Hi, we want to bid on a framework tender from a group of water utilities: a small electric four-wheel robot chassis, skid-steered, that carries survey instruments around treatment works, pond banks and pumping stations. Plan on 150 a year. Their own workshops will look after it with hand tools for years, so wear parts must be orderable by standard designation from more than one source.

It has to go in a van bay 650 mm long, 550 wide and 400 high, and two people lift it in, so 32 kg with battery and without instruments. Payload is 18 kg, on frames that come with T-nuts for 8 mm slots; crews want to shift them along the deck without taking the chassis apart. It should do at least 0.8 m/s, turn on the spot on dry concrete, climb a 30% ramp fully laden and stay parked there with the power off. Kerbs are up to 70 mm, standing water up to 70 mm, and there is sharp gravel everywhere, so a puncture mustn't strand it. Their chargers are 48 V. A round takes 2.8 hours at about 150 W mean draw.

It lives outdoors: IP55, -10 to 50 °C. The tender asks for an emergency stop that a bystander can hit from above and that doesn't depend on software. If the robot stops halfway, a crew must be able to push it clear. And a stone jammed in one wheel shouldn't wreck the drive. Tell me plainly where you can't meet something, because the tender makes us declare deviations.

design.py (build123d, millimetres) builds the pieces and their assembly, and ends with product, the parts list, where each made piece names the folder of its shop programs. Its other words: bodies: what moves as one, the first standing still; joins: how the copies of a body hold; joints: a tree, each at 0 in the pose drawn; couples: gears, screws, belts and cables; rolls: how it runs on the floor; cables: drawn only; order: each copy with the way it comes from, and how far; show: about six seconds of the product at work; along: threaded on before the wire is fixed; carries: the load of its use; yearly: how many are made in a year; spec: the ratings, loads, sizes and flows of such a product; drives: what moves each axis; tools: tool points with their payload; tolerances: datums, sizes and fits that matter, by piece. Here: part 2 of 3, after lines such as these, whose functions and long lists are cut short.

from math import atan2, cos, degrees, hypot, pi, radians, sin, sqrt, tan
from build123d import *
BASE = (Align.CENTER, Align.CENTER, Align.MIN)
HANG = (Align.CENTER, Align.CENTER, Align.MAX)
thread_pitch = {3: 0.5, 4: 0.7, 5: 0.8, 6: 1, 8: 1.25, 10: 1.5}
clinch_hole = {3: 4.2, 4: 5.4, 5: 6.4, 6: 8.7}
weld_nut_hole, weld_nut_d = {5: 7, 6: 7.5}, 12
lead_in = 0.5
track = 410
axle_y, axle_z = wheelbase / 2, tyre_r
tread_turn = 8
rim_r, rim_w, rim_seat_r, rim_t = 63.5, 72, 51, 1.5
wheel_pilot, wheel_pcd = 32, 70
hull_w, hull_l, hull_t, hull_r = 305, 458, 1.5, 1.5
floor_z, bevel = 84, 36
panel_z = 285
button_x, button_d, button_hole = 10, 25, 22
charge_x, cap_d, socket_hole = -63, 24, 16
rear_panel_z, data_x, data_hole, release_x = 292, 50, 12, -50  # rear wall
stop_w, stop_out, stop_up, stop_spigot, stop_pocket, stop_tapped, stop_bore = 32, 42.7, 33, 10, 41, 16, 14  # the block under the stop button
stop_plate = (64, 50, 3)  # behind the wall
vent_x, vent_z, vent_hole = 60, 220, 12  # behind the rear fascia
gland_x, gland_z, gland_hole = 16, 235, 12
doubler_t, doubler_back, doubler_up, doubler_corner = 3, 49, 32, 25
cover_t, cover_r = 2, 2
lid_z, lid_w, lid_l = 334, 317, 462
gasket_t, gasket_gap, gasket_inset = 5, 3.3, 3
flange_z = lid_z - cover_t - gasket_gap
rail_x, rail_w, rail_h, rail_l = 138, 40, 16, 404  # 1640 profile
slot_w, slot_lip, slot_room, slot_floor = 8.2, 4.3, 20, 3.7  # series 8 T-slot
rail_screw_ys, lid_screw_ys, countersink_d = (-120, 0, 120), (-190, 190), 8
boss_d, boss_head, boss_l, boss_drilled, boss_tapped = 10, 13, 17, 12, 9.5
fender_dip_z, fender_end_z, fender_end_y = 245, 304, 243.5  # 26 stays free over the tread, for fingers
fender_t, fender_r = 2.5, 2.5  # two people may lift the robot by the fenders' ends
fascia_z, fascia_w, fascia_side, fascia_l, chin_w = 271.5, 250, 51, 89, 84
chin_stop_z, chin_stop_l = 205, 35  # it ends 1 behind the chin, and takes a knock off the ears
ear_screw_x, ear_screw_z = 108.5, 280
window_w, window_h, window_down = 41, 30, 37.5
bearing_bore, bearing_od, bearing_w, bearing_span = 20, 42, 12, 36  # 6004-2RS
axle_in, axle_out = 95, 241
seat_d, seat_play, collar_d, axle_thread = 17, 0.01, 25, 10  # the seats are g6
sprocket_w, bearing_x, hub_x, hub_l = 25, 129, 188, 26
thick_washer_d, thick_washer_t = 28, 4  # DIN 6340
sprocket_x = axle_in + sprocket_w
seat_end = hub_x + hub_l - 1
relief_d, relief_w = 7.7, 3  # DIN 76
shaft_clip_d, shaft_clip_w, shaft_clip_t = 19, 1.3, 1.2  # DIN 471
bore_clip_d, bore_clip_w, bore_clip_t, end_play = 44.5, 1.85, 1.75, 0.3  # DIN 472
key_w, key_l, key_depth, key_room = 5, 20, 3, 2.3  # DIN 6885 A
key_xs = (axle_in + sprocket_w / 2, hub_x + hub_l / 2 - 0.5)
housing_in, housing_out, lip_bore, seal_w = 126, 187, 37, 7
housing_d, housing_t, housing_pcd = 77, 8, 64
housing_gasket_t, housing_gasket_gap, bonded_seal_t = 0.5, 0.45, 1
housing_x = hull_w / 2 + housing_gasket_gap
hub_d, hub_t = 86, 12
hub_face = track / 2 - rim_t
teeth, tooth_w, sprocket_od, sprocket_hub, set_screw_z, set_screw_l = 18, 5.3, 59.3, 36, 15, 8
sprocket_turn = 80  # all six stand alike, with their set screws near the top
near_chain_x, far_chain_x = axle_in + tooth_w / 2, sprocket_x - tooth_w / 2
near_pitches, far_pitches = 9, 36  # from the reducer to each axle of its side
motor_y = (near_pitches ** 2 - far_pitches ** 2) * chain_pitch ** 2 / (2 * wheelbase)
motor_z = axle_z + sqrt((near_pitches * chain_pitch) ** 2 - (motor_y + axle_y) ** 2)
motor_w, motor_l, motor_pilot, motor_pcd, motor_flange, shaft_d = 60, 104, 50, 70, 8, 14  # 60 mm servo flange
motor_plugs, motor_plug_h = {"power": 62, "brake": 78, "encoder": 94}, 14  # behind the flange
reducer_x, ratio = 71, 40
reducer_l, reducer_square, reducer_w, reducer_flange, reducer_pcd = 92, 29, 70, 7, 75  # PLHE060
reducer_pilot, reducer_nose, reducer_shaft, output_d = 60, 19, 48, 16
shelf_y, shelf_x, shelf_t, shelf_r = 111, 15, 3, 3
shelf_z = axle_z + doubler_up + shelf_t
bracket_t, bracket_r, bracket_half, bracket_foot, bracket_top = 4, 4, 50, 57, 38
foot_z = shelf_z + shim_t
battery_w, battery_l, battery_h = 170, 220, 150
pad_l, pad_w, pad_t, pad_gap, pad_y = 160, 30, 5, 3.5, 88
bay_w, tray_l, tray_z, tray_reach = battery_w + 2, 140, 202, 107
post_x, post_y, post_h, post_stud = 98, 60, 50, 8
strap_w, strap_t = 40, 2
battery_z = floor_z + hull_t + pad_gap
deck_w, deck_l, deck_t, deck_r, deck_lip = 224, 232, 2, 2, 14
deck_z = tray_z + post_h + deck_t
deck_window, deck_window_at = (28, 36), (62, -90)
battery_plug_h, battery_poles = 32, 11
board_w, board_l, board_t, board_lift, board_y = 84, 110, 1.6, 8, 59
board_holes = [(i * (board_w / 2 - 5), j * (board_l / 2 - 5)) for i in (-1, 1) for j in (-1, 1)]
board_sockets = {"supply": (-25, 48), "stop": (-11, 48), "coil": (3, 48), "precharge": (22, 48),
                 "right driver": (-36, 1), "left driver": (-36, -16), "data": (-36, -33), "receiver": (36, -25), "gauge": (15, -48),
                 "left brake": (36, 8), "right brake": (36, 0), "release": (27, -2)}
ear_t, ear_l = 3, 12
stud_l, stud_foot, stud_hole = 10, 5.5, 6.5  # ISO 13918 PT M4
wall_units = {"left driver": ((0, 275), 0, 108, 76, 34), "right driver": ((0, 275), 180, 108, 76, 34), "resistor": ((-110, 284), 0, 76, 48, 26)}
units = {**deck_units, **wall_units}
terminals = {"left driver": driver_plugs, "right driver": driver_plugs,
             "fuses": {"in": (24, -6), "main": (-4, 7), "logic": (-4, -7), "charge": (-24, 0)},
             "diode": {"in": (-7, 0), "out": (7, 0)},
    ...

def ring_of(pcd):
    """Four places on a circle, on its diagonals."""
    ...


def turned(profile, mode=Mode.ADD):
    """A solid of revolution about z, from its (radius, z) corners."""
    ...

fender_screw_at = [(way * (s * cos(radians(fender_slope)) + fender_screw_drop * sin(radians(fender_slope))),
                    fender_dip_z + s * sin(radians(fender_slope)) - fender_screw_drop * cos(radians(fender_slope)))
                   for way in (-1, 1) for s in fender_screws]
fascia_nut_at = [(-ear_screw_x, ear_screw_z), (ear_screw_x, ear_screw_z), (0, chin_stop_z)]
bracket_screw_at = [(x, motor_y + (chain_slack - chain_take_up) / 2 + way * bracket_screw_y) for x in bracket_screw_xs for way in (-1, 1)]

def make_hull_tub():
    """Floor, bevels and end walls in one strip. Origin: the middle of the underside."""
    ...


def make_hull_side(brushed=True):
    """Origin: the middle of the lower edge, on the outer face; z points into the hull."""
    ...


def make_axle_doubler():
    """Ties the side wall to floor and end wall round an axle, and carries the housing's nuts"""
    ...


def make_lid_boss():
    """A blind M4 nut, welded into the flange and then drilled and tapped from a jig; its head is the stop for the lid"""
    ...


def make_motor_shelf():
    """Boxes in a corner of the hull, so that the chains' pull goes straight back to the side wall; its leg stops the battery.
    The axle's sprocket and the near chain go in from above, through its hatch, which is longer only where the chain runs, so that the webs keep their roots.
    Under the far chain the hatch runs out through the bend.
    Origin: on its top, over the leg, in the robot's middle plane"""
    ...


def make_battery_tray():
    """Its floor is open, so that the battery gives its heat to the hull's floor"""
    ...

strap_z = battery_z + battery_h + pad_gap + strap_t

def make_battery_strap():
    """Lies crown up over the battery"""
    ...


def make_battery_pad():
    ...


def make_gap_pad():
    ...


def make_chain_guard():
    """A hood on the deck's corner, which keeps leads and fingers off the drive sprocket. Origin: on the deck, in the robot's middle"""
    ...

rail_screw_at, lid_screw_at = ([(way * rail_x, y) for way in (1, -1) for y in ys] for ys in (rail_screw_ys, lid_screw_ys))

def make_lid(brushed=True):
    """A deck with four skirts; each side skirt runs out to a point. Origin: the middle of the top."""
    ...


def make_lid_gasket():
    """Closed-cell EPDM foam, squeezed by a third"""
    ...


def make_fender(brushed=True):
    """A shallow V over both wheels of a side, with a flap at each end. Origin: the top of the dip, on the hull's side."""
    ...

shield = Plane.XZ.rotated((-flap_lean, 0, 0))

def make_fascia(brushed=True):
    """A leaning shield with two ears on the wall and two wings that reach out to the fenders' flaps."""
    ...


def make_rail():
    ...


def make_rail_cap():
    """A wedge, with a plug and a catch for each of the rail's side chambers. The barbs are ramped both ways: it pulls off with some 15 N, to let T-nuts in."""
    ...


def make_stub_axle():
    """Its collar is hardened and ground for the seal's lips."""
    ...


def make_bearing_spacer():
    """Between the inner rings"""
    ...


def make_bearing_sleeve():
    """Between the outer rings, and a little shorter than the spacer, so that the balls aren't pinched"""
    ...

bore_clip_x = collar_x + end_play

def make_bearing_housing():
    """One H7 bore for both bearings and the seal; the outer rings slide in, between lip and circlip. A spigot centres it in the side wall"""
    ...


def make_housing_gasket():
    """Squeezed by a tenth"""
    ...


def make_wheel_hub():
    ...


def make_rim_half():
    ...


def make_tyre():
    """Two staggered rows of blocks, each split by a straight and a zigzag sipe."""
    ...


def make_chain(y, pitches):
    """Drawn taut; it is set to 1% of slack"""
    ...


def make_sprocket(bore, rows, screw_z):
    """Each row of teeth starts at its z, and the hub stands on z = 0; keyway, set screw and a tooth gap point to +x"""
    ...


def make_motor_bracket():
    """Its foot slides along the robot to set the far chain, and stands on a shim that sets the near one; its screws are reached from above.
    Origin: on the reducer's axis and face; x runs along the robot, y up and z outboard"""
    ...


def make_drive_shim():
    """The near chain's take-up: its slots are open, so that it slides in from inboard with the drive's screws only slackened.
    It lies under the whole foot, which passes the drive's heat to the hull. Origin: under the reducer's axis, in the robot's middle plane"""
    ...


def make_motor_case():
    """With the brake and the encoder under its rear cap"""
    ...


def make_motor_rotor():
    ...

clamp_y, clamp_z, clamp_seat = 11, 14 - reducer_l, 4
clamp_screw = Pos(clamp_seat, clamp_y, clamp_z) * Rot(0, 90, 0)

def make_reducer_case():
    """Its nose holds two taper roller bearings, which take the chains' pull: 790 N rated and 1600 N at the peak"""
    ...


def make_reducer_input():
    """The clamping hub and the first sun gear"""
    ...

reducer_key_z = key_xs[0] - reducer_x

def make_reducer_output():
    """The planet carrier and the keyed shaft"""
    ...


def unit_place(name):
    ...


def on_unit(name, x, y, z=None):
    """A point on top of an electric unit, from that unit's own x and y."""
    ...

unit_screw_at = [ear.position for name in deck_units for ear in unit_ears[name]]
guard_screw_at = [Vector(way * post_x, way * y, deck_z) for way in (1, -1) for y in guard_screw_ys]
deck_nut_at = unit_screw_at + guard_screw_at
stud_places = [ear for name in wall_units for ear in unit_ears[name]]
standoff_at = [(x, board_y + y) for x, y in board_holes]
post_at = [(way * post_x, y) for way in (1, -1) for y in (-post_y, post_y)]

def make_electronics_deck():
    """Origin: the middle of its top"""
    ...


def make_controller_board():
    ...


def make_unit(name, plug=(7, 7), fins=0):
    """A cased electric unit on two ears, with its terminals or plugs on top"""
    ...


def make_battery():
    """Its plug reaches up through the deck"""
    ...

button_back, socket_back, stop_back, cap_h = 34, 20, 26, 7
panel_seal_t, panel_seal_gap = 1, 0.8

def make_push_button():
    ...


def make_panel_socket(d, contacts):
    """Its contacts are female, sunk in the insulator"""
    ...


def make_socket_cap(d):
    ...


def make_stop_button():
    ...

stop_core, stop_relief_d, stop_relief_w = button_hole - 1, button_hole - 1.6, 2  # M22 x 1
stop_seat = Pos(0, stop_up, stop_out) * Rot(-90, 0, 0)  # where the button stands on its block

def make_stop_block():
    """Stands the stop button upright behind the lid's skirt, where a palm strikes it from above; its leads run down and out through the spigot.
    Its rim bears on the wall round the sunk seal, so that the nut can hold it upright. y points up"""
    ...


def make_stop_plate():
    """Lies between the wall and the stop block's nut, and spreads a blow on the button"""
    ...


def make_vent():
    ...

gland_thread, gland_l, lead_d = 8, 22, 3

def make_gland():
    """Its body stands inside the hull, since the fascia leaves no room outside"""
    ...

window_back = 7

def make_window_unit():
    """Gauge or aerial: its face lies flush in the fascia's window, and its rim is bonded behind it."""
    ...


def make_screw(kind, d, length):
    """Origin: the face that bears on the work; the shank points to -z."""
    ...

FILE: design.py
def make_countersunk_screw(length):
    """DIN 7991 M4, whose head passes the rail's slot. Origin: the middle of the head's top."""
    with BuildPart() as screw:
        turned([(0, 0), (countersink_d / 2, 0), (2, 2 - countersink_d / 2), (2, 0.4 - length), (1.6, -length), (0, -length)])
        with BuildSketch():
            RegularPolygon(2.5 / 2, 6, major_radius=False)
        extrude(amount=-1.8, mode=Mode.SUBTRACT)
    return screw.part


def make_weld_stud():
    with BuildPart() as stud:
        turned([(0, 0), (stud_foot / 2, 0), (stud_foot / 2, 0.8), (2, 0.8), (2, stud_l - 0.4), (1.6, stud_l), (0, stud_l)])
    return stud.part


def make_flange_nut():
    """DIN 6923 M4."""
    with BuildPart() as nut:
        with BuildSketch():
            RegularPolygon(7 / 2, 6, major_radius=False)
        extrude(amount=4.5)
        Cylinder(10 / 2, 1, align=BASE)
        Hole(4 / 2)
    return nut.part


def make_nut(d, flats, high, collar=0):
    with BuildPart() as nut:
        with BuildSketch():
            RegularPolygon(flats / 2, 6, major_radius=False)
        extrude(amount=high)
        if collar:
            Cylinder(flats / 2 - 0.5, high + collar, align=BASE)
        Hole(d / 2)
    return nut.part


def make_ring(bore, outside, high):
    with BuildPart() as ring:
        with BuildSketch():
            Circle(outside / 2)
            Circle(bore / 2, mode=Mode.SUBTRACT)
        extrude(amount=high)
    return ring.part


def make_clinch_nut(d):
    outside, high = {4: (7.9, 2), 5: (8.7, 2), 6: (11, 4)}[d]
    with BuildPart() as nut:
        turned([(d / 2, -0.9), (clinch_hole[d] / 2, -0.9), (clinch_hole[d] / 2, 0), (outside / 2, 0), (outside / 2, high), (d / 2, high)])
    return nut.part


def make_blind_nut(d):
    """A closed weld nut with a pilot and a ring projection, which keeps the wall tight."""
    bore, pilot, deep = d / 2, weld_nut_hole[d] / 2 - 0.1, d + 3
    with BuildPart() as nut:
        turned([(bore, -1.2), (pilot, -1.2), (pilot, 0), (weld_nut_d / 2, 0), (weld_nut_d / 2, 2), (bore + 1.5, 3), (bore + 1.5, deep + 1.5), (0, deep + 1.5), (0, deep), (bore, deep)])
    return nut.part


def make_clip(bore, outside, high, mouth):
    with BuildPart() as clip:
        with BuildSketch():
            Circle(outside / 2)
            Circle(bore / 2, mode=Mode.SUBTRACT)
            Rectangle(outside, mouth, align=(Align.MIN, Align.CENTER), mode=Mode.SUBTRACT)
        extrude(amount=high)
    return clip.part


def make_shaft_seal():
    """DIN 3760 AS: open toward the bearing, with a dust lip outside."""
    with BuildPart() as seal:
        turned([(bearing_od / 2, 0), (bearing_od / 2, seal_w), (collar_d / 2 - 0.1, seal_w), (collar_d / 2 + 1, seal_w - 2), (collar_d / 2 - 0.2, 2.5), (collar_d / 2 + 0.8, 1),
                (collar_d / 2 + 2.5, 1), (collar_d / 2 + 2.5, seal_w - 2), (bearing_od / 2 - 2, seal_w - 2), (bearing_od / 2 - 2, 0)])
    return seal.part


def make_key():
    with BuildPart() as key:
        with BuildSketch(Plane.YZ):
            SlotOverall(key_l, key_w, rotation=90)
        extrude(amount=key_w)
    return key.part


def make_post(length):
    with BuildPart() as post:
        with BuildSketch():
            RegularPolygon(8 / 2, 6, major_radius=False)
        extrude(amount=length)
        Cylinder(5 / 2, post_stud, align=HANG)
        with Locations((0, 0, length)):
            Hole(5 / 2, 12)
    return post.part


# ---------------------------------------------------------------- places

sides = [Location(), Rot(0, 0, 180)]  # left and right, and front and rear
over = Rot(180, 0, 0)


def z_at(z):
    return Pos(0, 0, z)


def across(x, y, z, turn=0):
    """On the left side, with the piece's z pointing outboard."""
    return Pos(x, y, z) * Location(Plane.YZ) * Rot(0, 0, turn)


def on_wall(x, z, rear=False):
    """On an end wall's outer face, with the piece's z pointing outward."""
    return sides[rear] * Pos(-x if rear else x, -hull_l / 2, z) * Location(Plane.XZ)


# Wheels 1 to 4: left front, left rear, right rear, right front
stations = [side * across(0, y, axle_z) for side in sides for y in (-axle_y, axle_y)]
axles = [station * Rot(0, 0, sprocket_turn) for station in stations]
# The wheel under a drive has its sprocket's teeth inboard, and the far wheel has them outboard
axle_sprockets = [a * (z_at(sprocket_x) * over if k % 2 else z_at(axle_in)) for k, a in enumerate(axles)]
drives = [side * across(reducer_x, motor_y, motor_z) for side in sides]
outputs = [drive * Rot(0, 0, sprocket_turn) for drive in drives]
drive_sprockets = [o * z_at(axle_in - reducer_x) for o in outputs]
fascias = [side * Pos(0, -hull_l / 2, fascia_z) for side in sides]
windows = [fascia * Location(shield) * Pos(0, -window_down) for fascia in fascias]
bearing_xs = (bearing_x, bearing_x + bearing_span)
charge_place, data_place = on_wall(charge_x, panel_z), on_wall(data_x, rear_panel_z, True)
power_place, stop_place, release_place = button_places = [on_wall(button_x, panel_z), on_wall(0, rear_panel_z, True), on_wall(release_x, rear_panel_z, True)]
stop_top = stop_place * z_at(panel_seal_gap) * stop_seat
vent_place = on_wall(vent_x, vent_z, True)
gland_places = [side * on_wall(gland_x, gland_z) for side in sides]
inside, sealed = Pos(0, 0, -hull_t) * over, Pos(0, 0, panel_seal_gap)
seal_seat = Pos(0, 0, (panel_seal_gap - panel_seal_t) / 2)
board_place = Pos(0, board_y, deck_z + board_lift) * Rot(0, 0, 180)


def copies(piece, places):
    return [place * piece for place in places]


if __name__ == "__main__":
    assembly = Compound(children=[
        z_at(floor_z) * make_hull_tub(),  # Hull tub-1
        *copies(make_hull_side(), [side * across(hull_w / 2, 0, floor_z) * Rot(0, 180, 0) for side in sides]),  # Hull side
        *copies(make_axle_doubler(), [s * (z_at(hull_w / 2 - hull_t - doubler_t) if k % 2 else z_at(hull_w / 2 - hull_t) * Rot(0, 180, 0)) for k, s in enumerate(stations)]),  # Axle doubler
        *copies(make_lid_boss(), [Pos(x, y, flange_z) for x, y in lid_screw_at]),  # Lid boss
        *copies(make_motor_shelf(), [side * Pos(0, -shelf_y, shelf_z) for side in sides]),  # Motor shelf
        z_at(floor_z + hull_t) * make_battery_tray(),  # Battery tray-1
        *copies(make_blind_nut(5), [side * across(hull_w / 2, y, z) * inside for side in sides for y, z in fender_screw_at]),  # Fender nut
        *copies(make_blind_nut(5), [on_wall(x, z, rear) * inside for rear in (0, 1) for x, z in fascia_nut_at]),  # Fascia nut
        *copies(make_blind_nut(6), [s * Pos(x, y, hull_w / 2 - doubler_t) * inside for s in stations for x, y in ring_of(housing_pcd)]),  # Housing nut
        *copies(make_clinch_nut(5), [side * Pos(post_x, y, tray_z) * inside for side in sides for y in (-post_y, 0, post_y)]),  # Tray nut
        *copies(make_clinch_nut(6), [side * Pos(x, y, shelf_z - shelf_t) * over for side in sides for x, y in bracket_screw_at]),  # Shelf nut
        *copies(make_weld_stud(), stud_places),  # Wall stud

        *copies(make_stub_axle(), [a * z_at(axle_in) for a in axles]),  # Stub axle
        *copies(make_ring(bearing_bore, 27, bearing_w), [a * z_at(x) for a in axles for x in bearing_xs]),  # Bearing inner ring
        *copies(make_ring(27.1, bearing_od, bearing_w), [s * z_at(x) for s in stations for x in bearing_xs]),  # Bearing outer ring
        *copies(make_bearing_spacer(), [a * z_at(bearing_x + bearing_w) for a in axles]),  # Bearing spacer
        *copies(make_bearing_sleeve(), [s * z_at(bearing_x + bearing_w) for s in stations]),  # Bearing sleeve
        *copies(make_clip(shaft_clip_d, 25, shaft_clip_t, 3), [a * z_at(bearing_x - shaft_clip_t) for a in axles]),  # Shaft circlip
        *copies(make_bearing_housing(), [s * z_at(housing_in) for s in stations]),  # Bearing housing
        *copies(make_clip(36.5, bore_clip_d, bore_clip_t, 8), [s * z_at(bore_clip_x) for s in stations]),  # Bore circlip
        *copies(make_shaft_seal(), [s * z_at(housing_out - lead_in - seal_w) for s in stations]),  # Shaft seal
        *copies(make_housing_gasket(), [s * z_at((hull_w / 2 + housing_x - housing_gasket_t) / 2) for s in stations]),  # Housing gasket
        *copies(make_ring(6, 10, bonded_seal_t), [s * Pos(x, y, housing_x + housing_t) for s in stations for x, y in ring_of(housing_pcd)]),  # Bonded seal
        *copies(make_screw("ISO4762", 6, 20), [s * Pos(x, y, housing_x + housing_t + bonded_seal_t) for s in stations for x, y in ring_of(housing_pcd)]),  # Housing screw, thread lock
        *copies(make_key(), [a * Pos(seat_d / 2 - key_depth, 0, x) for a in axles for x in key_xs]),  # Axle key
        *copies(make_sprocket(seat_d, [0], set_screw_z), axle_sprockets),  # Axle sprocket
        *copies(make_screw("ISO4026", 6, set_screw_l), [s * Pos(seat_d / 2 - key_depth + key_w + set_screw_l, 0, set_screw_z) * Rot(0, 90, 0) for s in axle_sprockets]),  # Axle set screw, thread lock

        *copies(make_wheel_hub(), [a * z_at(hub_x) for a in axles]),  # Wheel hub
        *copies(make_rim_half(), [a * z_at(track / 2) * flip for a in axles for flip in (over, Location())]),  # Rim half
        *copies(make_tyre(), [Pos((s * z_at(track / 2)).position) * across(0, 0, 0, tread_turn) for s in stations]),  # Tyre
        *copies(make_screw("ISO4017", 8, 16), [a * Pos(x, y, track / 2 + rim_t) for a in axles for x, y in ring_of(wheel_pcd)]),  # Wheel bolt, thread lock
        *copies(make_ring(axle_thread + 0.5, thick_washer_d, thick_washer_t), [a * z_at(hub_x + hub_l) for a in axles]),  # Axle washer
        *copies(make_nut(axle_thread, 16, 8.4, 3), [a * z_at(hub_x + hub_l + thick_washer_t) for a in axles]),  # Axle nut

        *copies(make_reducer_case(), drives),  # Reducer case
        *copies(make_reducer_input(), drives),  # Reducer input
        *copies(make_screw("ISO4762", 4, 12), [d * clamp_screw for d in drives]),  # Clamping screw, thread lock
        *copies(make_reducer_output(), outputs),  # Reducer output
        *copies(make_motor_case(), [d * z_at(-reducer_l) for d in drives]),  # Servo motor case
        *copies(make_motor_rotor(), [d * z_at(-reducer_l) for d in drives]),  # Servo motor rotor
        *copies(make_screw("ISO4762", 5, 16), [d * Pos(x, y, -reducer_l - motor_flange) * over for d in drives for x, y in ring_of(motor_pcd)]),  # Motor screw, thread lock
        *copies(make_motor_bracket(), drives),  # Motor bracket
        *copies(make_screw("ISO4762", 5, 20), [d * Pos(x, y, bracket_t) for d in drives for x, y in ring_of(reducer_pcd)]),  # Reducer screw
        *copies(make_nut(5, 8, 4.7, 1.5), [d * Pos(x, y, -reducer_flange) * over for d in drives for x, y in ring_of(reducer_pcd)]),  # Reducer nut
        *copies(make_key(), [o * Pos(output_d / 2 - key_depth, 0, reducer_key_z) for o in outputs]),  # Drive key
        *copies(make_sprocket(output_d, [0, sprocket_w - tooth_w], sprocket_w / 2), drive_sprockets),  # Drive sprocket
        *copies(make_screw("ISO4026", 6, set_screw_l), [s * Pos(output_d / 2 - key_depth + key_w + set_screw_l, 0, sprocket_w / 2) * Rot(0, 90, 0) for s in drive_sprockets]),  # Drive set screw, thread lock
        *copies(make_drive_shim(), [side * Pos(0, motor_y, shelf_z) for side in sides]),  # Drive shim
        *copies(make_ring(6.4, 12, 1.6), [side * Pos(x, y, foot_z + bracket_t) for side in sides for x, y in bracket_screw_at]),  # Bracket washer
        *copies(make_screw("ISO4762", 6, 16), [side * Pos(x, y, foot_z + bracket_t + 1.6) for side in sides for x, y in bracket_screw_at]),  # Bracket screw, thread lock
        *copies(make_chain(-axle_y, near_pitches), [side * across(near_chain_x, 0, 0) for side in sides]),  # Near chain
        *copies(make_chain(axle_y, far_pitches), [side * across(far_chain_x, 0, 0) for side in sides]),  # Far chain
        *copies(make_chain_guard(), [side * z_at(deck_z) for side in sides]),  # Chain guard

        *copies(make_battery_pad(), [*[Pos(0, way * pad_y, battery_z - pad_gap) for way in (-1, 1)], z_at(strap_z - strap_t - pad_t)]),  # Battery pad
        z_at(battery_z - pad_gap) * make_gap_pad(),  # Thermal pad-1
        z_at(battery_z) * make_battery(),  # Battery-1
        z_at(strap_z) * over * make_battery_strap(),  # Battery strap-1
        *copies(make_screw("ISO7380", 5, 8), [side * Pos(post_x, 0, tray_z + strap_t) for side in sides]),  # Strap screw, thread lock
        *copies(make_post(post_h), [Pos(x, y, tray_z) for x, y in post_at]),  # Deck post, thread lock
        z_at(deck_z) * make_electronics_deck(),  # Electronics deck-1
        *copies(make_screw("ISO7380", 5, 10), [Pos(x, y, deck_z) for x, y in post_at]),  # Deck screw, thread lock
        *copies(make_clinch_nut(4), [Pos(p) * z_at(-deck_t) * over for p in deck_nut_at]),  # Deck nut
        *copies(make_ring(3, clinch_hole[3], deck_t + board_lift), [Pos(x, y, deck_z - deck_t) for x, y in standoff_at]),  # Board standoff
        board_place * make_controller_board(),  # Controller board-1
        *copies(make_screw("ISO7045", 3, 6), [board_place * Pos(x, y, board_t) for x, y in board_holes]),  # Board screw, nylon patch
        *copies(make_unit("left driver", (12, 9)), [unit_place("left driver"), unit_place("right driver")]),  # Servo driver
        unit_place("fuses") * make_unit("fuses"),  # Fuse holder-1
        unit_place("diode") * make_unit("diode"),  # Charging diode-1
        unit_place("contactor") * make_unit("contactor", (10, 10)),  # Contactor-1
        unit_place("converter") * make_unit("converter", (7, 10), 8),  # Converter-1
        unit_place("block") * make_unit("block", (9, 10)),  # Distribution block-1
        unit_place("resistor") * make_unit("resistor", (6, 12), 6),  # Brake resistor-1
        unit_place("receiver") * make_unit("receiver", (6, 9)),  # Receiver-1
        *copies(make_screw("ISO7045", 4, 8), [Pos(p) * z_at(ear_t) for p in unit_screw_at] + [Pos(p) * z_at(hull_t) for p in guard_screw_at]),  # Unit screw, nylon patch
        *copies(make_flange_nut(), [p * z_at(ear_t) for p in stud_places]),  # Stud nut, thread lock

        power_place * sealed * make_push_button(),  # Power button-1
        release_place * sealed * make_push_button(),  # Brake release button-1
        stop_place * sealed * make_stop_block(),  # Stop block-1
        stop_place * inside * make_stop_plate(),  # Stop plate-1
        stop_top * sealed * make_stop_button(),  # Emergency stop button-1
        *copies(make_nut(button_hole, 25, 3), [power_place * inside, stop_place * inside * z_at(stop_plate[2]), release_place * inside]),  # Button nut
        *copies(make_ring(button_hole, button_d, panel_seal_t), [p * seal_seat for p in [*button_places, stop_top]]),  # Button seal
        charge_place * sealed * make_panel_socket(socket_hole, 2),  # Charging socket-1
        charge_place * inside * make_nut(socket_hole, 19, 3),  # Socket nut-1
        charge_place * sealed * make_socket_cap(socket_hole),  # Socket cap-1
        charge_place * seal_seat * make_ring(socket_hole, 20, panel_seal_t),  # Socket seal-1
        data_place * sealed * make_panel_socket(data_hole, 4),  # Data socket-1
        data_place * inside * make_nut(data_hole, 15, 3),  # Data nut-1
        data_place * sealed * make_socket_cap(data_hole),  # Data cap-1
        data_place * seal_seat * make_ring(data_hole, 16, panel_seal_t),  # Data seal-1
        vent_place * sealed * make_vent(),  # Vent-1
        vent_place * inside * make_nut(vent_hole, 18, 6),  # Vent nut-1
        vent_place * seal_seat * make_ring(vent_hole, 16, panel_seal_t),  # Vent seal-1
        *copies(make_gland(), [p * inside * sealed for p in gland_places]),  # Cable gland
        *copies(make_ring(gland_hole, 15, panel_seal_t), [p * inside * seal_seat for p in gland_places]),  # Gland seal
        *copies(make_nut(gland_hole, 15, 3), gland_places),  # Gland nut

        *copies(make_fender(), [side * Pos(hull_w / 2, 0, fender_dip_z) for side in sides]),  # Fender
        *copies(make_screw("ISO7380", 5, 10), [side * across(hull_w / 2 + fender_t, y, z) for side in sides for y, z in fender_screw_at]),  # Fender screw, thread lock
        *copies(make_post(chin_stop_l), [on_wall(0, chin_stop_z, rear) for rear in (0, 1)]),  # Chin stop, thread lock
        *copies(make_fascia(), fascias),  # Fascia
        windows[0] * make_window_unit(),  # Battery gauge-1
        windows[1] * make_window_unit(),  # Aerial-1
        *copies(make_screw("ISO7045", 5, 10), [on_wall(way * ear_screw_x, ear_screw_z, rear) * z_at(cover_t) for rear in (0, 1) for way in (-1, 1)]),  # Fascia screw, thread lock
        z_at(flange_z) * make_lid_gasket(),  # Lid gasket-1
        z_at(lid_z) * make_lid(),  # Lid-1
        *copies(make_rail(), [side * Pos(rail_x, 0, lid_z) for side in sides]),  # Rail
        *copies(make_clinch_nut(4), [Pos(x, y, lid_z - cover_t) * over for x, y in rail_screw_at]),  # Rail nut
        *copies(make_countersunk_screw(8), [Pos(x, y, lid_z + slot_floor) for x, y in rail_screw_at]),  # Rail screw, thread lock
        *copies(make_countersunk_screw(14), [Pos(x, y, lid_z + slot_floor) for x, y in lid_screw_at]),  # Lid screw, nylon patch
        *copies(make_rail_cap(), [side * Pos(rail_x, 0, lid_z) * end * Pos(0, -rail_l / 2) for side in sides for end in sides]),  # Rail cap
    ])


# ---------------------------------------------------------------- the product

RED, GREY, ZINC = "#f5383f paint", "#3f4042 paint", "zinc steel"
UP, DOWN, OUT, IN = [0, 0, 1], [0, 0, -1], [1, 0, 0], [-1, 0, 0]
MOTOR = "servo motor 60 mm flange, brushless 48 V 200 W 0.64 N m 3000 rpm, with 2500-line encoder and 0.4 N m spring brake 12 V 4 W"
REDUCER = "planetary reducer PLHE060, two stages, 40:1, 40 N m, 64 N m peak, output on taper roller bearings for 3200 N radial"
WHEELS = ["left front wheel", "left rear wheel", "right rear wheel", "right front wheel"]
SIDES = ["left", "right"]
rated_torque = 21.7  # 0.64 N m x 40 x 0.85


def n(piece, k, each=1):
    """The copies of a piece in the k-th set (from 0), with so many to a set."""
    return [f"{piece}-{k * each + i + 1}" for i in range(each)]


def one(piece, k=0):
    return f"{piece}-{k + 1}"


def made(folder, material, finish, **more):
    return {"folder": folder, "material": material, "finish": finish, **more}


def bought(name, material, finish, grams, **more):
    return {"bought": name, "material": material, "finish": finish, "grams": grams, **more}


def thread(male, d, a, b, pitch=None):
    return {"male": male, "d": d, "pitch": pitch or thread_pitch[d], "from": list(a), "to": list(b)}


def along_z(male, d, z0, z1, pitch=None, places=((0, 0),)):
    return [thread(male, d, (x, y, z0), (x, y, z1), pitch) for x, y in places]


def sprocket(kind, bore, screw_z, grams):
    return bought(f"{kind} ISO 606 06B-1, 18 teeth, bore {bore} H7 with keyway and M6 set screw hole", "steel C45", "blackened steel", grams,
                  threads=[thread(False, 6, (sprocket_hub / 2, 0, screw_z), (bore / 2 + key_room, 0, screw_z))])


def chain(pitches):
    links = 2 * pitches + teeth
    return bought(f"roller chain ISO 606 06B-1, {links} links with joining link", "steel C45", "steel", round(3.9 * links))


def countersunk(length, grams):
    return bought(f"countersunk socket screw DIN 7991 M4 x {length}, A2", "stainless steel 304", "stainless steel", grams, threads=along_z(True, 4, -2.3, -length))


def push_button(name):
    return bought(name, "stainless steel 304", "stainless steel", 30, threads=along_z(True, button_hole, 0, -16, 1))


def post(length, material, finish, grams):
    return bought(f"hexagon spacer M5 x {length}, male and female", material, finish, grams,
                  threads=along_z(True, 5, 0, -post_stud) + along_z(False, 5, length, length - 12))


def panel_socket(name, d, grams):
    return bought(name, "brass C360", "chrome", grams, threads=along_z(True, d, 0, -12, 1) + along_z(True, d, 1.5, cap_h - 1.5, 1))


def socket_cap(d, grams):
    return bought(f"screw cap with sealing disc for GX{d} socket", "aluminium 6061-T6", "#8e9090 paint", grams, threads=along_z(False, d, 1.8, cap_h - 1.5, 1))


pieces = {
    "Hull tub": made("hull_tub", "steel DC01", GREY),
    "Hull side": made("hull_side", "steel DC01", GREY),
    "Axle doubler": made("axle_doubler", "mild steel S235", GREY),

    "Lid boss": made("lid_boss", "mild steel S235", GREY, threads=along_z(False, 4, gasket_gap, gasket_gap - boss_tapped)),
    "Motor shelf": made("motor_shelf", "structural steel S355", GREY),  # it is the cold-forming sheet S355MC (EN 10149-2), which bends at one thickness, with 80 HRB at most for the clinch nuts
    "Battery tray": made("battery_tray", "steel DC01", GREY),
    "Stub axle": made("stub_axle", "stainless steel 420", "stainless steel", threads=along_z(True, axle_thread, seat_end + relief_w - axle_in, axle_out - axle_in)),
    "Bearing spacer": made("bearing_spacer", "aluminium 6061-T6", "aluminium"),
    "Bearing sleeve": made("bearing_sleeve", "aluminium 6061-T6", "aluminium"),
    "Bearing housing": made("bearing_housing", "aluminium 6061-T6", "#6b6a35 anodised aluminium"),
    "Housing gasket": made("housing_gasket", "card", "#4a5a50 plastic"),
    "Wheel hub": made("wheel_hub", "aluminium 6061-T6", "#3a3028 anodised aluminium", threads=along_z(False, 8, hub_face - hub_x, hub_face - hub_x - hub_t, places=ring_of(wheel_pcd))),
    "Motor bracket": made("motor_bracket", "structural steel S355", ZINC),  # S355MC too
    "Drive shim": made("drive_shim", "galvanised steel DX51D", ZINC),
    "Stop block": made("stop_block", "aluminium 6061-T6", "#f2c500 anodised aluminium",
                       threads=along_z(True, button_hole, -stop_relief_w, -stop_spigot, 1)
                       + [thread(False, button_hole, (0, stop_up, stop_out), (0, stop_up - stop_tapped, stop_out), 1)]),
    "Stop plate": made("stop_plate", "mild steel S235", ZINC),
    "Chain guard": made("chain_guard", "aluminium 5052-H32", "aluminium"),
    "Battery pad": made("battery_pad", "foam", "black rubber"),
    "Battery strap": made("battery_strap", "aluminium 5052-H32", "aluminium"),
    "Electronics deck": made("electronics_deck", "aluminium 5052-H32", "aluminium"),
    "Controller board": made("controller_board", "FR4", "green plastic"),
    "Fender": made("fender", "aluminium 5052-H32", RED),
    "Fascia": made("fascia", "aluminium 5052-H32", RED),
    "Lid gasket": made("lid_gasket", "foam", "black rubber"),
    "Lid": made("lid", "aluminium 5052-H32", RED),
    "Rail": made("rail", "aluminium 6063-T6", "aluminium"),
    "Rail cap": made("rail_cap", "PA12", "#4c4d4f plastic"),

    # A bought unit is drawn by its outside, in its main material; its mass is an estimate for its kind
    "Tyre": bought("flat-free tyre 4.10/3.50-4, block tread, solid microcellular polyurethane", "foam", "#343436 rubber", 970),  # 2.93 litres at 0.33 g/cm3
    "Rim half": bought("half of a pressed split rim 4 in, 4 x M8 on 70", "steel DC01", "#dcdde0 paint", 220),
    "Bearing inner ring": {"bought": "BEARING 6004", "grams": 22},
    "Bearing outer ring": {"bought": "BEARING 6004", "grams": 47},
    "Shaft circlip": bought("circlip DIN 471 20 x 1.2", "spring steel", "blackened steel", 1.5),
    "Bore circlip": bought("circlip DIN 472 42 x 1.75", "spring steel", "blackened steel", 5.5, flexible=True),
    "Shaft seal": bought("shaft seal DIN 3760 AS 25 x 42 x 7 NBR", "rubber NBR", "black rubber", 10),
    "Bonded seal": bought("bonded sealing washer M6, 10 x 1, self-centring", "stainless steel 304", "stainless steel", 0.4),  # a steel ring with an NBR lip
    "Axle washer": bought("thick washer DIN 6340 10.5 x 28 x 4, hardened", "steel C45", ZINC, 16),
    "Axle key": bought("parallel key DIN 6885 A 5 x 5 x 20", "steel C45", "steel", 3.7),
    "Drive key": bought("parallel key DIN 6885 A 5 x 5 x 20", "steel C45", "steel", 3.7),
    "Axle sprocket": sprocket("sprocket", seat_d, set_screw_z, 195),
    "Drive sprocket": sprocket("double sprocket for two single chains", output_d, sprocket_w / 2, 250),
    "Near chain": chain(near_pitches),
    "Far chain": chain(far_pitches),
    "Servo motor case": bought(MOTOR, "aluminium 6061-T6", "black paint", 950),
    "Servo motor rotor": bought(MOTOR, "steel C45", "steel", 300),
    "Reducer case": bought(REDUCER, "aluminium 6061-T6", "aluminium", 950, threads=along_z(False, 5, -reducer_l, 12 - reducer_l, places=ring_of(motor_pcd))),
    "Reducer input": bought(REDUCER, "steel C45", "steel", 150, threads=[thread(False, 4, (-0.5, clamp_y, clamp_z), (-12, clamp_y, clamp_z))]),
    "Reducer output": bought(REDUCER, "steel C45", "steel", 450),

    "Battery": bought("lithium-ion battery pack 48 V 20 Ah with common-port BMS protection and thermistor", "ABS", "#2a5caa plastic", 5000),
    "Servo driver": bought("servo driver 48 V 10 A, 20 A peak, CAN, with safe torque off input and brake chopper", "aluminium 6061-T6", "black paint", 260),
    "Fuse holder": bought("fuse holder 58 V with 30 A main fuse, 3 A logic fuse and 7.5 A charging fuse", "PA6-GF30 V0", "black plastic", 55),
    "Charging diode": bought("ideal diode module 80 V 15 A", "aluminium 6061-T6", "black paint", 20),
    "Thermal pad": bought("thermal gap pad 130 x 96 x 5, 1.5 W/m K", "silicone", "#8fa3b8 rubber", 125),
    "Contactor": bought("DC contactor 60 V 50 A, coil 12 V 2 W", "PBT-GF30 V0", "#d9d9d2 plastic", 110),
    "Converter": bought("DC-DC converter 48 V to 12 V 5 A 60 W, common minus", "aluminium 6061-T6", "aluminium", 80),
    "Distribution block": bought("terminal block, two poles of four ways, 60 A", "PA6-GF30 V0", "#77797c plastic", 50),
    "Brake resistor": bought("brake resistor 10 ohm 100 W, aluminium housed", "aluminium 6061-T6", "#c9a227 anodised aluminium", 115),
    "Receiver": bought("radio receiver 2.4 GHz, SBUS, 5 V, with socket for an external aerial", "ABS", "black plastic", 15),
    "Aerial": bought("external flat aerial 2.4 GHz, sealed", "ASA", "#58595b plastic", 12),
    "Battery gauge": bought("battery gauge display 5 V, serial, sealed", "PC", "#58595b plastic", 15),
    "Power button": push_button("latching push button switch 22 mm, 60 V DC 3 A, IP67"),
    "Brake release button": push_button("momentary push button switch 22 mm, normally open, 60 V DC 3 A, IP67"),
    "Emergency stop button": bought("emergency stop button 22 mm, short body, head 40, latching, normally closed, 5 A, IP65", "PA6", "red plastic", 35, threads=along_z(True, button_hole, 0, -14, 1)),
    "Button nut": bought("panel nut M22 x 1", "brass C360", "chrome", 4, threads=along_z(False, button_hole, 0, 3, 1)),
    "Charging socket": panel_socket("charging socket GX16, 2 female contacts, 58 V 7 A", socket_hole, 18),
    "Data socket": panel_socket("data socket GX12, 4 female contacts, CAN and 12 V", data_hole, 10),
    "Socket nut": bought("panel nut M16 x 1", "brass C360", "chrome", 3, threads=along_z(False, socket_hole, 0, 3, 1)),
    "Data nut": bought("panel nut M12 x 1", "brass C360", "chrome", 2, threads=along_z(False, data_hole, 0, 3, 1)),
    "Socket cap": socket_cap(socket_hole, 5),
    "Data cap": socket_cap(data_hole, 3),
    "Vent": bought("membrane vent plug M12 x 1.5, IP67", "PA6", "black plastic", 3, threads=along_z(True, vent_hole, 0, -10, 1.5)),
    "Vent nut": {"bought": "ISO4035 M12x1.5"},
    "Cable gland": {"bought": "GLAND M12"},
    "Gland nut": bought("gland lock nut M12 x 1.5", "brass C360", "chrome", 2, threads=along_z(False, gland_hole, 0, 3, 1.5)),
    "Wall stud": bought("weld stud ISO 13918 PT M4 x 10", "cold-heading steel C10C", "steel", 1, threads=along_z(True, 4, 1.5, stud_l)),
    "Stud nut, thread lock": bought("flange nut DIN 6923 M4", "cold-heading steel C10C", ZINC, 1.2, threads=along_z(False, 4, 0, 4.5)),
    "Rail screw, thread lock": countersunk(8, 0.9),
    "Lid screw, nylon patch": countersunk(14, 1.4),
    "Housing nut": bought("closed weld nut M6", "cold-heading steel C10C", GREY, 4, threads=along_z(False, 6, -1.2, 9)),
    **{piece: bought("closed weld nut M5", "cold-heading steel C10C", GREY, 3.5, threads=along_z(False, 5, -1.2, 8)) for piece in ("Fender nut", "Fascia nut")},
    "Button seal": bought("sealing washer 22 x 25 x 1 NBR", "rubber NBR", "black rubber", 0.2),
    "Socket seal": bought("sealing washer 16 x 20 x 1 NBR", "rubber NBR", "black rubber", 0.2),
    "Gland seal": bought("sealing washer 12 x 15 x 1 NBR", "rubber NBR", "black rubber", 0.1),
    **{piece: bought("sealing washer 12 x 16 x 1 NBR", "rubber NBR", "black rubber", 0.1) for piece in ("Vent seal", "Data seal")},
    "Deck post, thread lock": post(post_h, "aluminium 6061-T6", "aluminium", 7.5),
    "Chin stop, thread lock": post(chin_stop_l, "stainless steel 303", "stainless steel", 14),
    **{piece: {"bought": name} for piece, name in {
        "Tray nut": "CLINCH M5", "Shelf nut": "CLINCH M6", "Deck nut": "CLINCH M4", "Rail nut": "CLINCH M4", "Reducer screw": "ISO4762 M5x20",
        "Board standoff": "STANDOFF M3x10", "Axle nut": "ISO7040 M10", "Reducer nut": "ISO7040 M5", "Bracket washer": "ISO7089 M6"}.items()},
    "Unit screw, nylon patch": {"bought": "ISO7045 M4x8"},
    "Board screw, nylon patch": {"bought": "ISO7045 M3x6"},
    **{f"{piece}, thread lock": {"bought": name} for piece, name in {
        "Bracket screw": "ISO4762 M6x16", "Axle set screw": "ISO4026 M6x8", "Drive set screw": "ISO4026 M6x8", "Wheel bolt": "ISO4017 M8x16",
        "Motor screw": "ISO4762 M5x16", "Clamping screw": "ISO4762 M4x12",
        "Strap screw": "ISO7380 M5x8", "Deck screw": "ISO7380 M5x10"}.items()},
    **{f"{piece}, thread lock": {"bought": name, "finish": "stainless steel"} for piece, name in {
        "Housing screw": "ISO4762 M6x20", "Fender screw": "ISO7380 M5x10", "Fascia screw": "ISO7045 M5x10"}.items()},
}

bodies = {"frame": ["Hull tub-1"]}
joints, couples = [], []
# The seams of tub and sides are MIG welds, leak-tight all round; shelves and doublers are stitched, the tray is spot-welded and the nuts are projection-welded.
# Lid gasket, pads, gauge and aerial are self-adhesive. Drivers and resistor lie on heat paste.
joins = [["Battery tray-1", "Hull tub-1", "weld"], ["Lid gasket-1", "Hull tub-1", "glue"],
         ["Battery gauge-1", "Fascia-1", "glue"], ["Aerial-1", "Fascia-2", "glue"],
         *[[pad, "Hull tub-1", "glue"] for pad in ("Battery pad-1", "Battery pad-2", "Thermal pad-1")], ["Battery pad-3", "Battery strap-1", "glue"],
         *[[nut, "Hull tub-1", "weld"] for nut in n("Fascia nut", 0, 6)], *[[nut, "Battery tray-1", "press"] for nut in n("Tray nut", 0, 6)],
         *[[nut, "Electronics deck-1", "press"] for nut in n("Deck nut", 0, len(deck_nut_at)) + n("Board standoff", 0, 4)],
         *[[nut, "Lid-1", "press"] for nut in n("Rail nut", 0, len(rail_screw_at))]]
studs_on = [n("Wall stud", 1, 2), n("Wall stud", 0, 2) + n("Wall stud", 2, 2)]  # the left wall and the right

for k, side in enumerate(SIDES):
    bodies[f"{side} output"] = [one(piece, k) for piece in ("Reducer output", "Drive key", "Drive sprocket", "Drive set screw, thread lock")]
    bodies[f"{side} rotor"] = [one(piece, k) for piece in ("Servo motor rotor", "Reducer input", "Clamping screw, thread lock")]
    joints += [{"name": name, "type": "hinge", "on": "frame", "moves": body, "at": list(place.position), "axis": OUT} for name, body, place in (
        (f"{side} drive", f"{side} output", drives[k]), (f"{side} rotor", f"{side} rotor", drives[k] * z_at(-reducer_l)))]
    couples.append({"follows": f"{side} rotor", "drive": f"{side} drive", "ratio": ratio, "between": [one("Reducer input", k), one("Reducer output", k)], "unit": True})
    joins += [[one("Hull side", k), "Hull tub-1", "weld"], [one("Motor shelf", k), "Hull tub-1", "weld"], [one("Motor shelf", k), one("Hull side", k), "weld"],
              ["Lid gasket-1", one("Hull side", k), "glue"], *[[piece, one("Hull side", k), "weld"] for piece in n("Lid boss", k, 2) + studs_on[k]],
              *[[nut, one("Hull side", k), "weld"] for nut in n("Fender nut", k, 4)], *[[nut, one("Motor shelf", k), "press"] for nut in n("Shelf nut", k, 4)],
              [one("Reducer input", k), one("Servo motor rotor", k), "clamp"], [one("Drive key", k), one("Reducer output", k), "press"],
              *[[cap, one("Rail", k), "snap"] for cap in n("Rail cap", k, 2)]]

for k, wheel in enumerate(WHEELS):
    axle, housing, doubler = one("Stub axle", k), one("Bearing housing", k), one("Axle doubler", k)
    bodies[wheel] = [*[one(piece, k) for piece in ("Stub axle", "Bearing spacer", "Shaft circlip", "Axle sprocket", "Axle set screw, thread lock",
                                                   "Wheel hub", "Tyre", "Axle washer", "Axle nut")],
                     *n("Bearing inner ring", k, 2), *n("Axle key", k, 2), *n("Rim half", k, 2), *n("Wheel bolt, thread lock", k, 4)]
    joints.append({"name": wheel, "type": "hinge", "on": "frame", "moves": wheel, "at": list((stations[k] * z_at(bearing_x + bearing_span)).position), "axis": OUT})
    couples.append({"follows": wheel, "drive": f"{SIDES[k // 2]} drive", "ratio": 1, "between": [one("Axle sprocket", k), one("Drive sprocket", k // 2)],
                    "belt": one("Far chain" if k % 2 else "Near chain", k // 2)})
    joins += [[doubler, one("Hull side", k // 2), "weld"], [doubler, "Hull tub-1", "weld"], *[[nut, doubler, "weld"] for nut in n("Housing nut", k, 4)],
              *[[piece, axle, "press"] for piece in n("Bearing inner ring", k, 2) + n("Axle key", k, 2)],
              [one("Shaft seal", k), housing, "press"], [one("Shaft circlip", k), axle, "snap"], [one("Bore circlip", k), housing, "snap"],
              *[[one("Tyre", k), rim, "press"] for rim in n("Rim half", k, 2)]]


def put(names, way=None, travel=0):
    step = {"put": [names] if isinstance(names, str) else names}
    return {**step, "from": list(way), "travel": travel} if way else step


def way_of(place, way):
    """A direction in a placed piece's own axes, in the product's."""
    return [round(v, 4) for v in (place * Pos(*way)).position - place.position]


def hull_steps():
    steps = [put("Hull tub-1"), put(n("Fascia nut", 0, 3), [0, 1, 0], 10), put(n("Fascia nut", 1, 3), [0, -1, 0], 10),
             {"group": "tray", "steps": [put("Battery tray-1"), put(n("Tray nut", 0, 6), DOWN, 10)]}, put("@tray", UP, 260)]
    for k, side in enumerate(sides):
        inward = way_of(side, IN)
        doublers = [step for i in (2 * k, 2 * k + 1) for step in (
            {"group": f"doubler {i + 1}", "steps": [put(one("Axle doubler", i)), put(n("Housing nut", i, 4), inward, 10)]}, put(f"@doubler {i + 1}", inward, 10))]
        steps += [{"group": f"side {k + 1}", "steps": [put(one("Hull side", k)), put(n("Fender nut", k, 4), inward, 10), *doublers,
                                                        put(n("Lid boss", k, 2), UP, 20), put(studs_on[k], inward, 10)]},
                  put(f"@side {k + 1}", way_of(side, OUT), 40)]
    for k, side in enumerate(sides):
        steps += [{"group": f"shelf {k + 1}", "steps": [put(one("Motor shelf", k)), put(n("Shelf nut", k, 4), DOWN, 10)]},
                  {"put": [f"@shelf {k + 1}"], "path": [way_of(side, (-30, 0, 0)), way_of(side, (0, 25, 0)), [0, 0, 260]]}]
    return steps


def axle_steps(k):
    out, back, keyway = way_of(axles[k], UP), way_of(axles[k], DOWN), way_of(axles[k], OUT)
    inner, outer = zip(n("Bearing inner ring", k, 2), n("Bearing outer ring", k, 2))
    return [{"group": f"axle {k + 1}", "steps": [
        put(one("Stub axle", k)), put(list(outer), back, 90), put(one("Bearing spacer", k), back, 80),
        put(one("Bearing sleeve", k), back, 80), put(list(inner), back, 55),
        put(one("Shaft circlip", k), back, 40), put(one("Bearing housing", k), back, 100), put(one("Bore circlip", k), out, 70),
        put(one("Shaft seal", k), out, 70), put(one("Housing gasket", k), back, 65), put(n("Axle key", k, 2), keyway, 10)]},
        put(f"@axle {k + 1}", out, 70), put(n("Bonded seal", k, 4), out, 10), put(n("Housing screw, thread lock", k, 4), out, 25),
        {"put": [one("Axle sprocket", k)], "path": [[v * (sprocket_w + 2) for v in back], [0, 0, 250]]},
        put(one("Axle set screw, thread lock", k), keyway, 15)]


def drive_steps(k):
    out, back, keyway = way_of(outputs[k], UP), way_of(outputs[k], DOWN), way_of(outputs[k], OUT)
    nuts, lower = n("Reducer nut", k, 4), lambda lift: [[0, 0, lift], way_of(sides[k], (2, 20, 0)), [0, 0, 180 - lift]]
    return [{"group": f"drive {k + 1}", "steps": [
        put([one(piece, k) for piece in ("Reducer case", "Reducer input", "Reducer output")]),
        put([one("Servo motor case", k), one("Servo motor rotor", k)], back, 35), put(n("Motor screw, thread lock", k, 4), back, 20),
        put(one("Clamping screw, thread lock", k), way_of(drives[k], OUT), 45),  # it comes in the reducer, and is only tightened here
        put(one("Motor bracket", k), out, 60), put(n("Reducer screw", k, 4), out, 25),
        *[{"put": pair, "path": [way_of(drives[k], (0, 0, -12)), way_of(drives[k], (way * 40, 0, 0))]} for pair, way in ((nuts[::3], 1), (nuts[1:3], -1))],
        put(one("Drive key", k), keyway, 10), put(one("Drive sprocket", k), out, 30), put(one("Drive set screw, thread lock", k), keyway, 15)]},
        {"put": [one("Drive shim", k)], "path": lower(20)}, {"put": [f"@drive {k + 1}"], "path": lower(20)},
        # The chains are closed on top of the drive sprocket, and the drive is drawn toward the end wall before its screws are tightened
        {"put": [one("Near chain", k)], "in_place": "opened"}, {"put": [one("Far chain", k)], "in_place": "opened"},
        {"put": n("Bracket washer", k, 4), "path": lower(110)}, {"put": n("Bracket screw, thread lock", k, 4), "path": lower(110)}]


def panel_steps(piece, seal, nut, way):
    back = [-v for v in way]
    return [{"group": piece.lower(), "steps": [put(piece), put(seal, back, 45)]}, put(f"@{piece.lower()}", way, 45), *([put(nut, back, 44)] if nut else [])]


def wheel_steps(k):
    out = way_of(axles[k], UP)
    inner, outer = n("Rim half", k, 2)
    return [{"group": f"wheel {k + 1}", "steps": [put(one("Wheel hub", k)), put(inner, out, 50), put(one("Tyre", k), out, 60), put(outer, out, 45),
                                                  put(n("Wheel bolt, thread lock", k, 4), out, 40)]},
            put(f"@wheel {k + 1}", out, 80), put(one("Axle washer", k), out, 30),
            put(one("Axle nut", k), out, 30)]  # tightened to 20 N m and no more, for the sake of the thread's relief


FRONT, REAR = [0, -1, 0], [0, 1, 0]
order = [
    *hull_steps(),  # the weldment is then leak-tested and powder-coated, with threads and seats masked
    *[step for k in range(4) for step in axle_steps(k)],
    *[step for k, side in enumerate(sides) for step in (
        {"group": f"gland {k + 1}", "steps": [put(one("Cable gland", k)), put(one("Gland seal", k), way_of(side, FRONT), 10)]},
        {"put": [f"@gland {k + 1}"], "path": [way_of(side, (0, 30, 0)), [0, 0, 110]]}, put(one("Gland nut", k), way_of(side, FRONT), 10))],
    *panel_steps("Vent-1", "Vent seal-1", "Vent nut-1", REAR),
    *[step for k in range(2) for step in drive_steps(k)],
    *[{"put": names, "path": [way_of(unit_place(name), (0, 0, 35)), [0, 0, 100]]}
      for k, (unit, name) in enumerate(zip(("Servo driver-1", "Servo driver-2", "Brake resistor-1"), wall_units)) for names in ([unit], n("Stud nut, thread lock", k, 2))],
    put([*n("Battery pad", 0, 2), "Thermal pad-1"], UP, 250), put("Battery-1", UP, 250),
    {"group": "strap", "steps": [put("Battery strap-1"), put("Battery pad-3", DOWN, 70)]}, put("@strap", UP, 170),
    put(n("Strap screw, thread lock", 0, 2), UP, 15), put(n("Deck post, thread lock", 0, 4), UP, 15),
    {"group": "deck", "steps": [
        put("Electronics deck-1"), put(n("Deck nut", 0, len(deck_nut_at)) + n("Board standoff", 0, 4), DOWN, 15),
        put(["Fuse holder-1", "Charging diode-1", "Contactor-1", "Converter-1", "Distribution block-1", "Receiver-1", "Controller board-1"], UP, 20),
        put(n("Unit screw, nylon patch", 0, len(unit_screw_at)) + n("Board screw, nylon patch", 0, 4), UP, 15)]},
    put("@deck", UP, 100), put(n("Deck screw, thread lock", 0, 4), UP, 15),
    *[{"put": [one("Chain guard", k)], "path": [[0, 0, 20], way_of(side, (-20, 0, 0)), [0, 0, 80]]} for k, side in enumerate(sides)],
    put(n("Unit screw, nylon patch", 0, len(deck_nut_at))[len(unit_screw_at):], UP, 15),
    *panel_steps("Power button-1", "Button seal-1", "Button nut-1", FRONT), *panel_steps("Charging socket-1", "Socket seal-1", "Socket nut-1", FRONT),
    *panel_steps("Stop block-1", "Button seal-2", None, REAR), put("Stop plate-1", FRONT, 44), put("Button nut-2", FRONT, 44),
    *panel_steps("Emergency stop button-1", "Button seal-4", None, UP),
    *panel_steps("Brake release button-1", "Button seal-3", "Button nut-3", REAR), *panel_steps("Data socket-1", "Data seal-1", "Data nut-1", REAR),
    put("Socket cap-1", FRONT, 10), put("Data cap-1", REAR, 10),
    *[step for k, side in enumerate(sides) for step in (
        put(one("Fender", k), way_of(side, OUT), 95), put(n("Fender screw, thread lock", k, 4), way_of(side, OUT), 15))],
    *[step for k, (unit, way) in enumerate((("Battery gauge-1", FRONT), ("Aerial-1", REAR))) for step in (
        put(one("Chin stop, thread lock", k), way, 12), {"group": f"fascia {k + 1}", "steps": [put(one("Fascia", k)), put(unit, way_of(windows[k], DOWN), 10)]},
        put(f"@fascia {k + 1}", way, 55), put(n("Fascia screw, thread lock", k, 2), way, 12))],
    *[step for k in range(4) for step in wheel_steps(k)],
    {"group": "lid", "steps": [put("Lid-1"), put(n("Rail nut", 0, len(rail_screw_at)), DOWN, 10), put(n("Rail", 0, 2), UP, 10),
                               put(n("Rail screw, thread lock", 0, len(rail_screw_at)), UP, 30)]},
    put("Lid gasket-1", UP, 10), put("@lid", UP, 50), put(n("Lid screw, nylon patch", 0, len(lid_screw_at)), UP, 30),
    put(["Rail cap-1", "Rail cap-4"], FRONT, 20), put(["Rail cap-2", "Rail cap-3"], REAR, 20),
]


def cable(d, colour, *corners):
    """A cable in the hull, in straight runs between bends of four diameters' radius."""
    corners = [Vector(c) for c in corners]
    ways = [(b - a).normalized() for a, b in zip(corners, corners[1:])]
    stops = [(corners[0], ways[0])]
    for point, before, after in zip(corners[1:], ways, ways[1:]):
        reach = 4 * d * tan(radians(before.get_angle(after) / 2))
        stops += [(point - before * reach, before), (point + after * reach, after)]
    stops.append((corners[-1], ways[-1]))
    return {"d": d, "finish": f"{colour} rubber", "through": [["frame", [round(v, 2) for v in p], [round(v, 4) for v in way]] for p, way in stops]}


def at_z(point, z):
    return Vector(point.X, point.Y, z)


def arch(d, colour, a, b, z, *by):
    """Up from one terminal, across at height z, and down to the other."""
    return cable(d, colour, a, at_z(a, z), *[(x, y, z) for x, y in by], at_z(b, z), b)


def from_panel(d, colour, place, back, b, *by, aside=0):
    """From the back of a button or socket, level, and down to a terminal."""
    start = (place * sealed * Pos(aside, 0, -back)).position
    return cable(d, colour, start, *[(x, y, start.Z) for x, y in by or [(start.X, start.Y * 0.7)]], at_z(b, start.Z), b)


def from_driver(d, colour, side, plug, reach, b, *by):
    """Straight out of a driver's plug, and down to a terminal."""
    start, bend = (on(f"{side} driver", plug, out) for out in (0, reach))
    return cable(d, colour, start, bend, *by, at_z(b, by[-1][2] if by else start.Z), b)


def from_stop(way):
    """One of the stop button's leads: down into its block, level through the spigot, and down to the board."""
    start, b = (stop_top * sealed * Pos(way * 2.5, 0, -stop_back)).position, socket("stop", way * 1.25)
    return cable(1.6, "yellow", start, at_z(start, rear_panel_z), (start.X, 166, rear_panel_z), at_z(b, rear_panel_z), b)


def from_window(k, z, b, *by):
    """The gauge's or the aerial's lead: through its gland, up past the reducer, across, and down to a terminal."""
    start = (windows[k] * Pos(gland_x, 0, -window_back)).position
    turn = (gland_places[k] * inside * sealed * z_at(gland_l + 4 * lead_d + 1)).position
    return cable(lead_d, "black", at_z(start, gland_z), turn, at_z(turn, z), *[(x, y, z) for x, y in by], at_z(b, z), b)


def on(unit, terminal, above=0):
    return on_unit(unit, *terminals[unit][terminal], units[unit][4] + above)


def socket(name, aside=0):
    return (board_place * Pos(*board_sockets[name], board_t) * Pos(aside)).position


def on_motor(k, plug):
    return (drives[k] * Pos(0, motor_w / 2 + motor_plug_h, -reducer_l - motor_plugs[plug])).position


battery_plus, battery_minus = (Vector(*deck_window_at, battery_z + battery_h + battery_plug_h) + Vector(0, way * battery_poles / 2) for way in (-1, 1))
beside = Vector(0, 2.5)  # two leads on one terminal
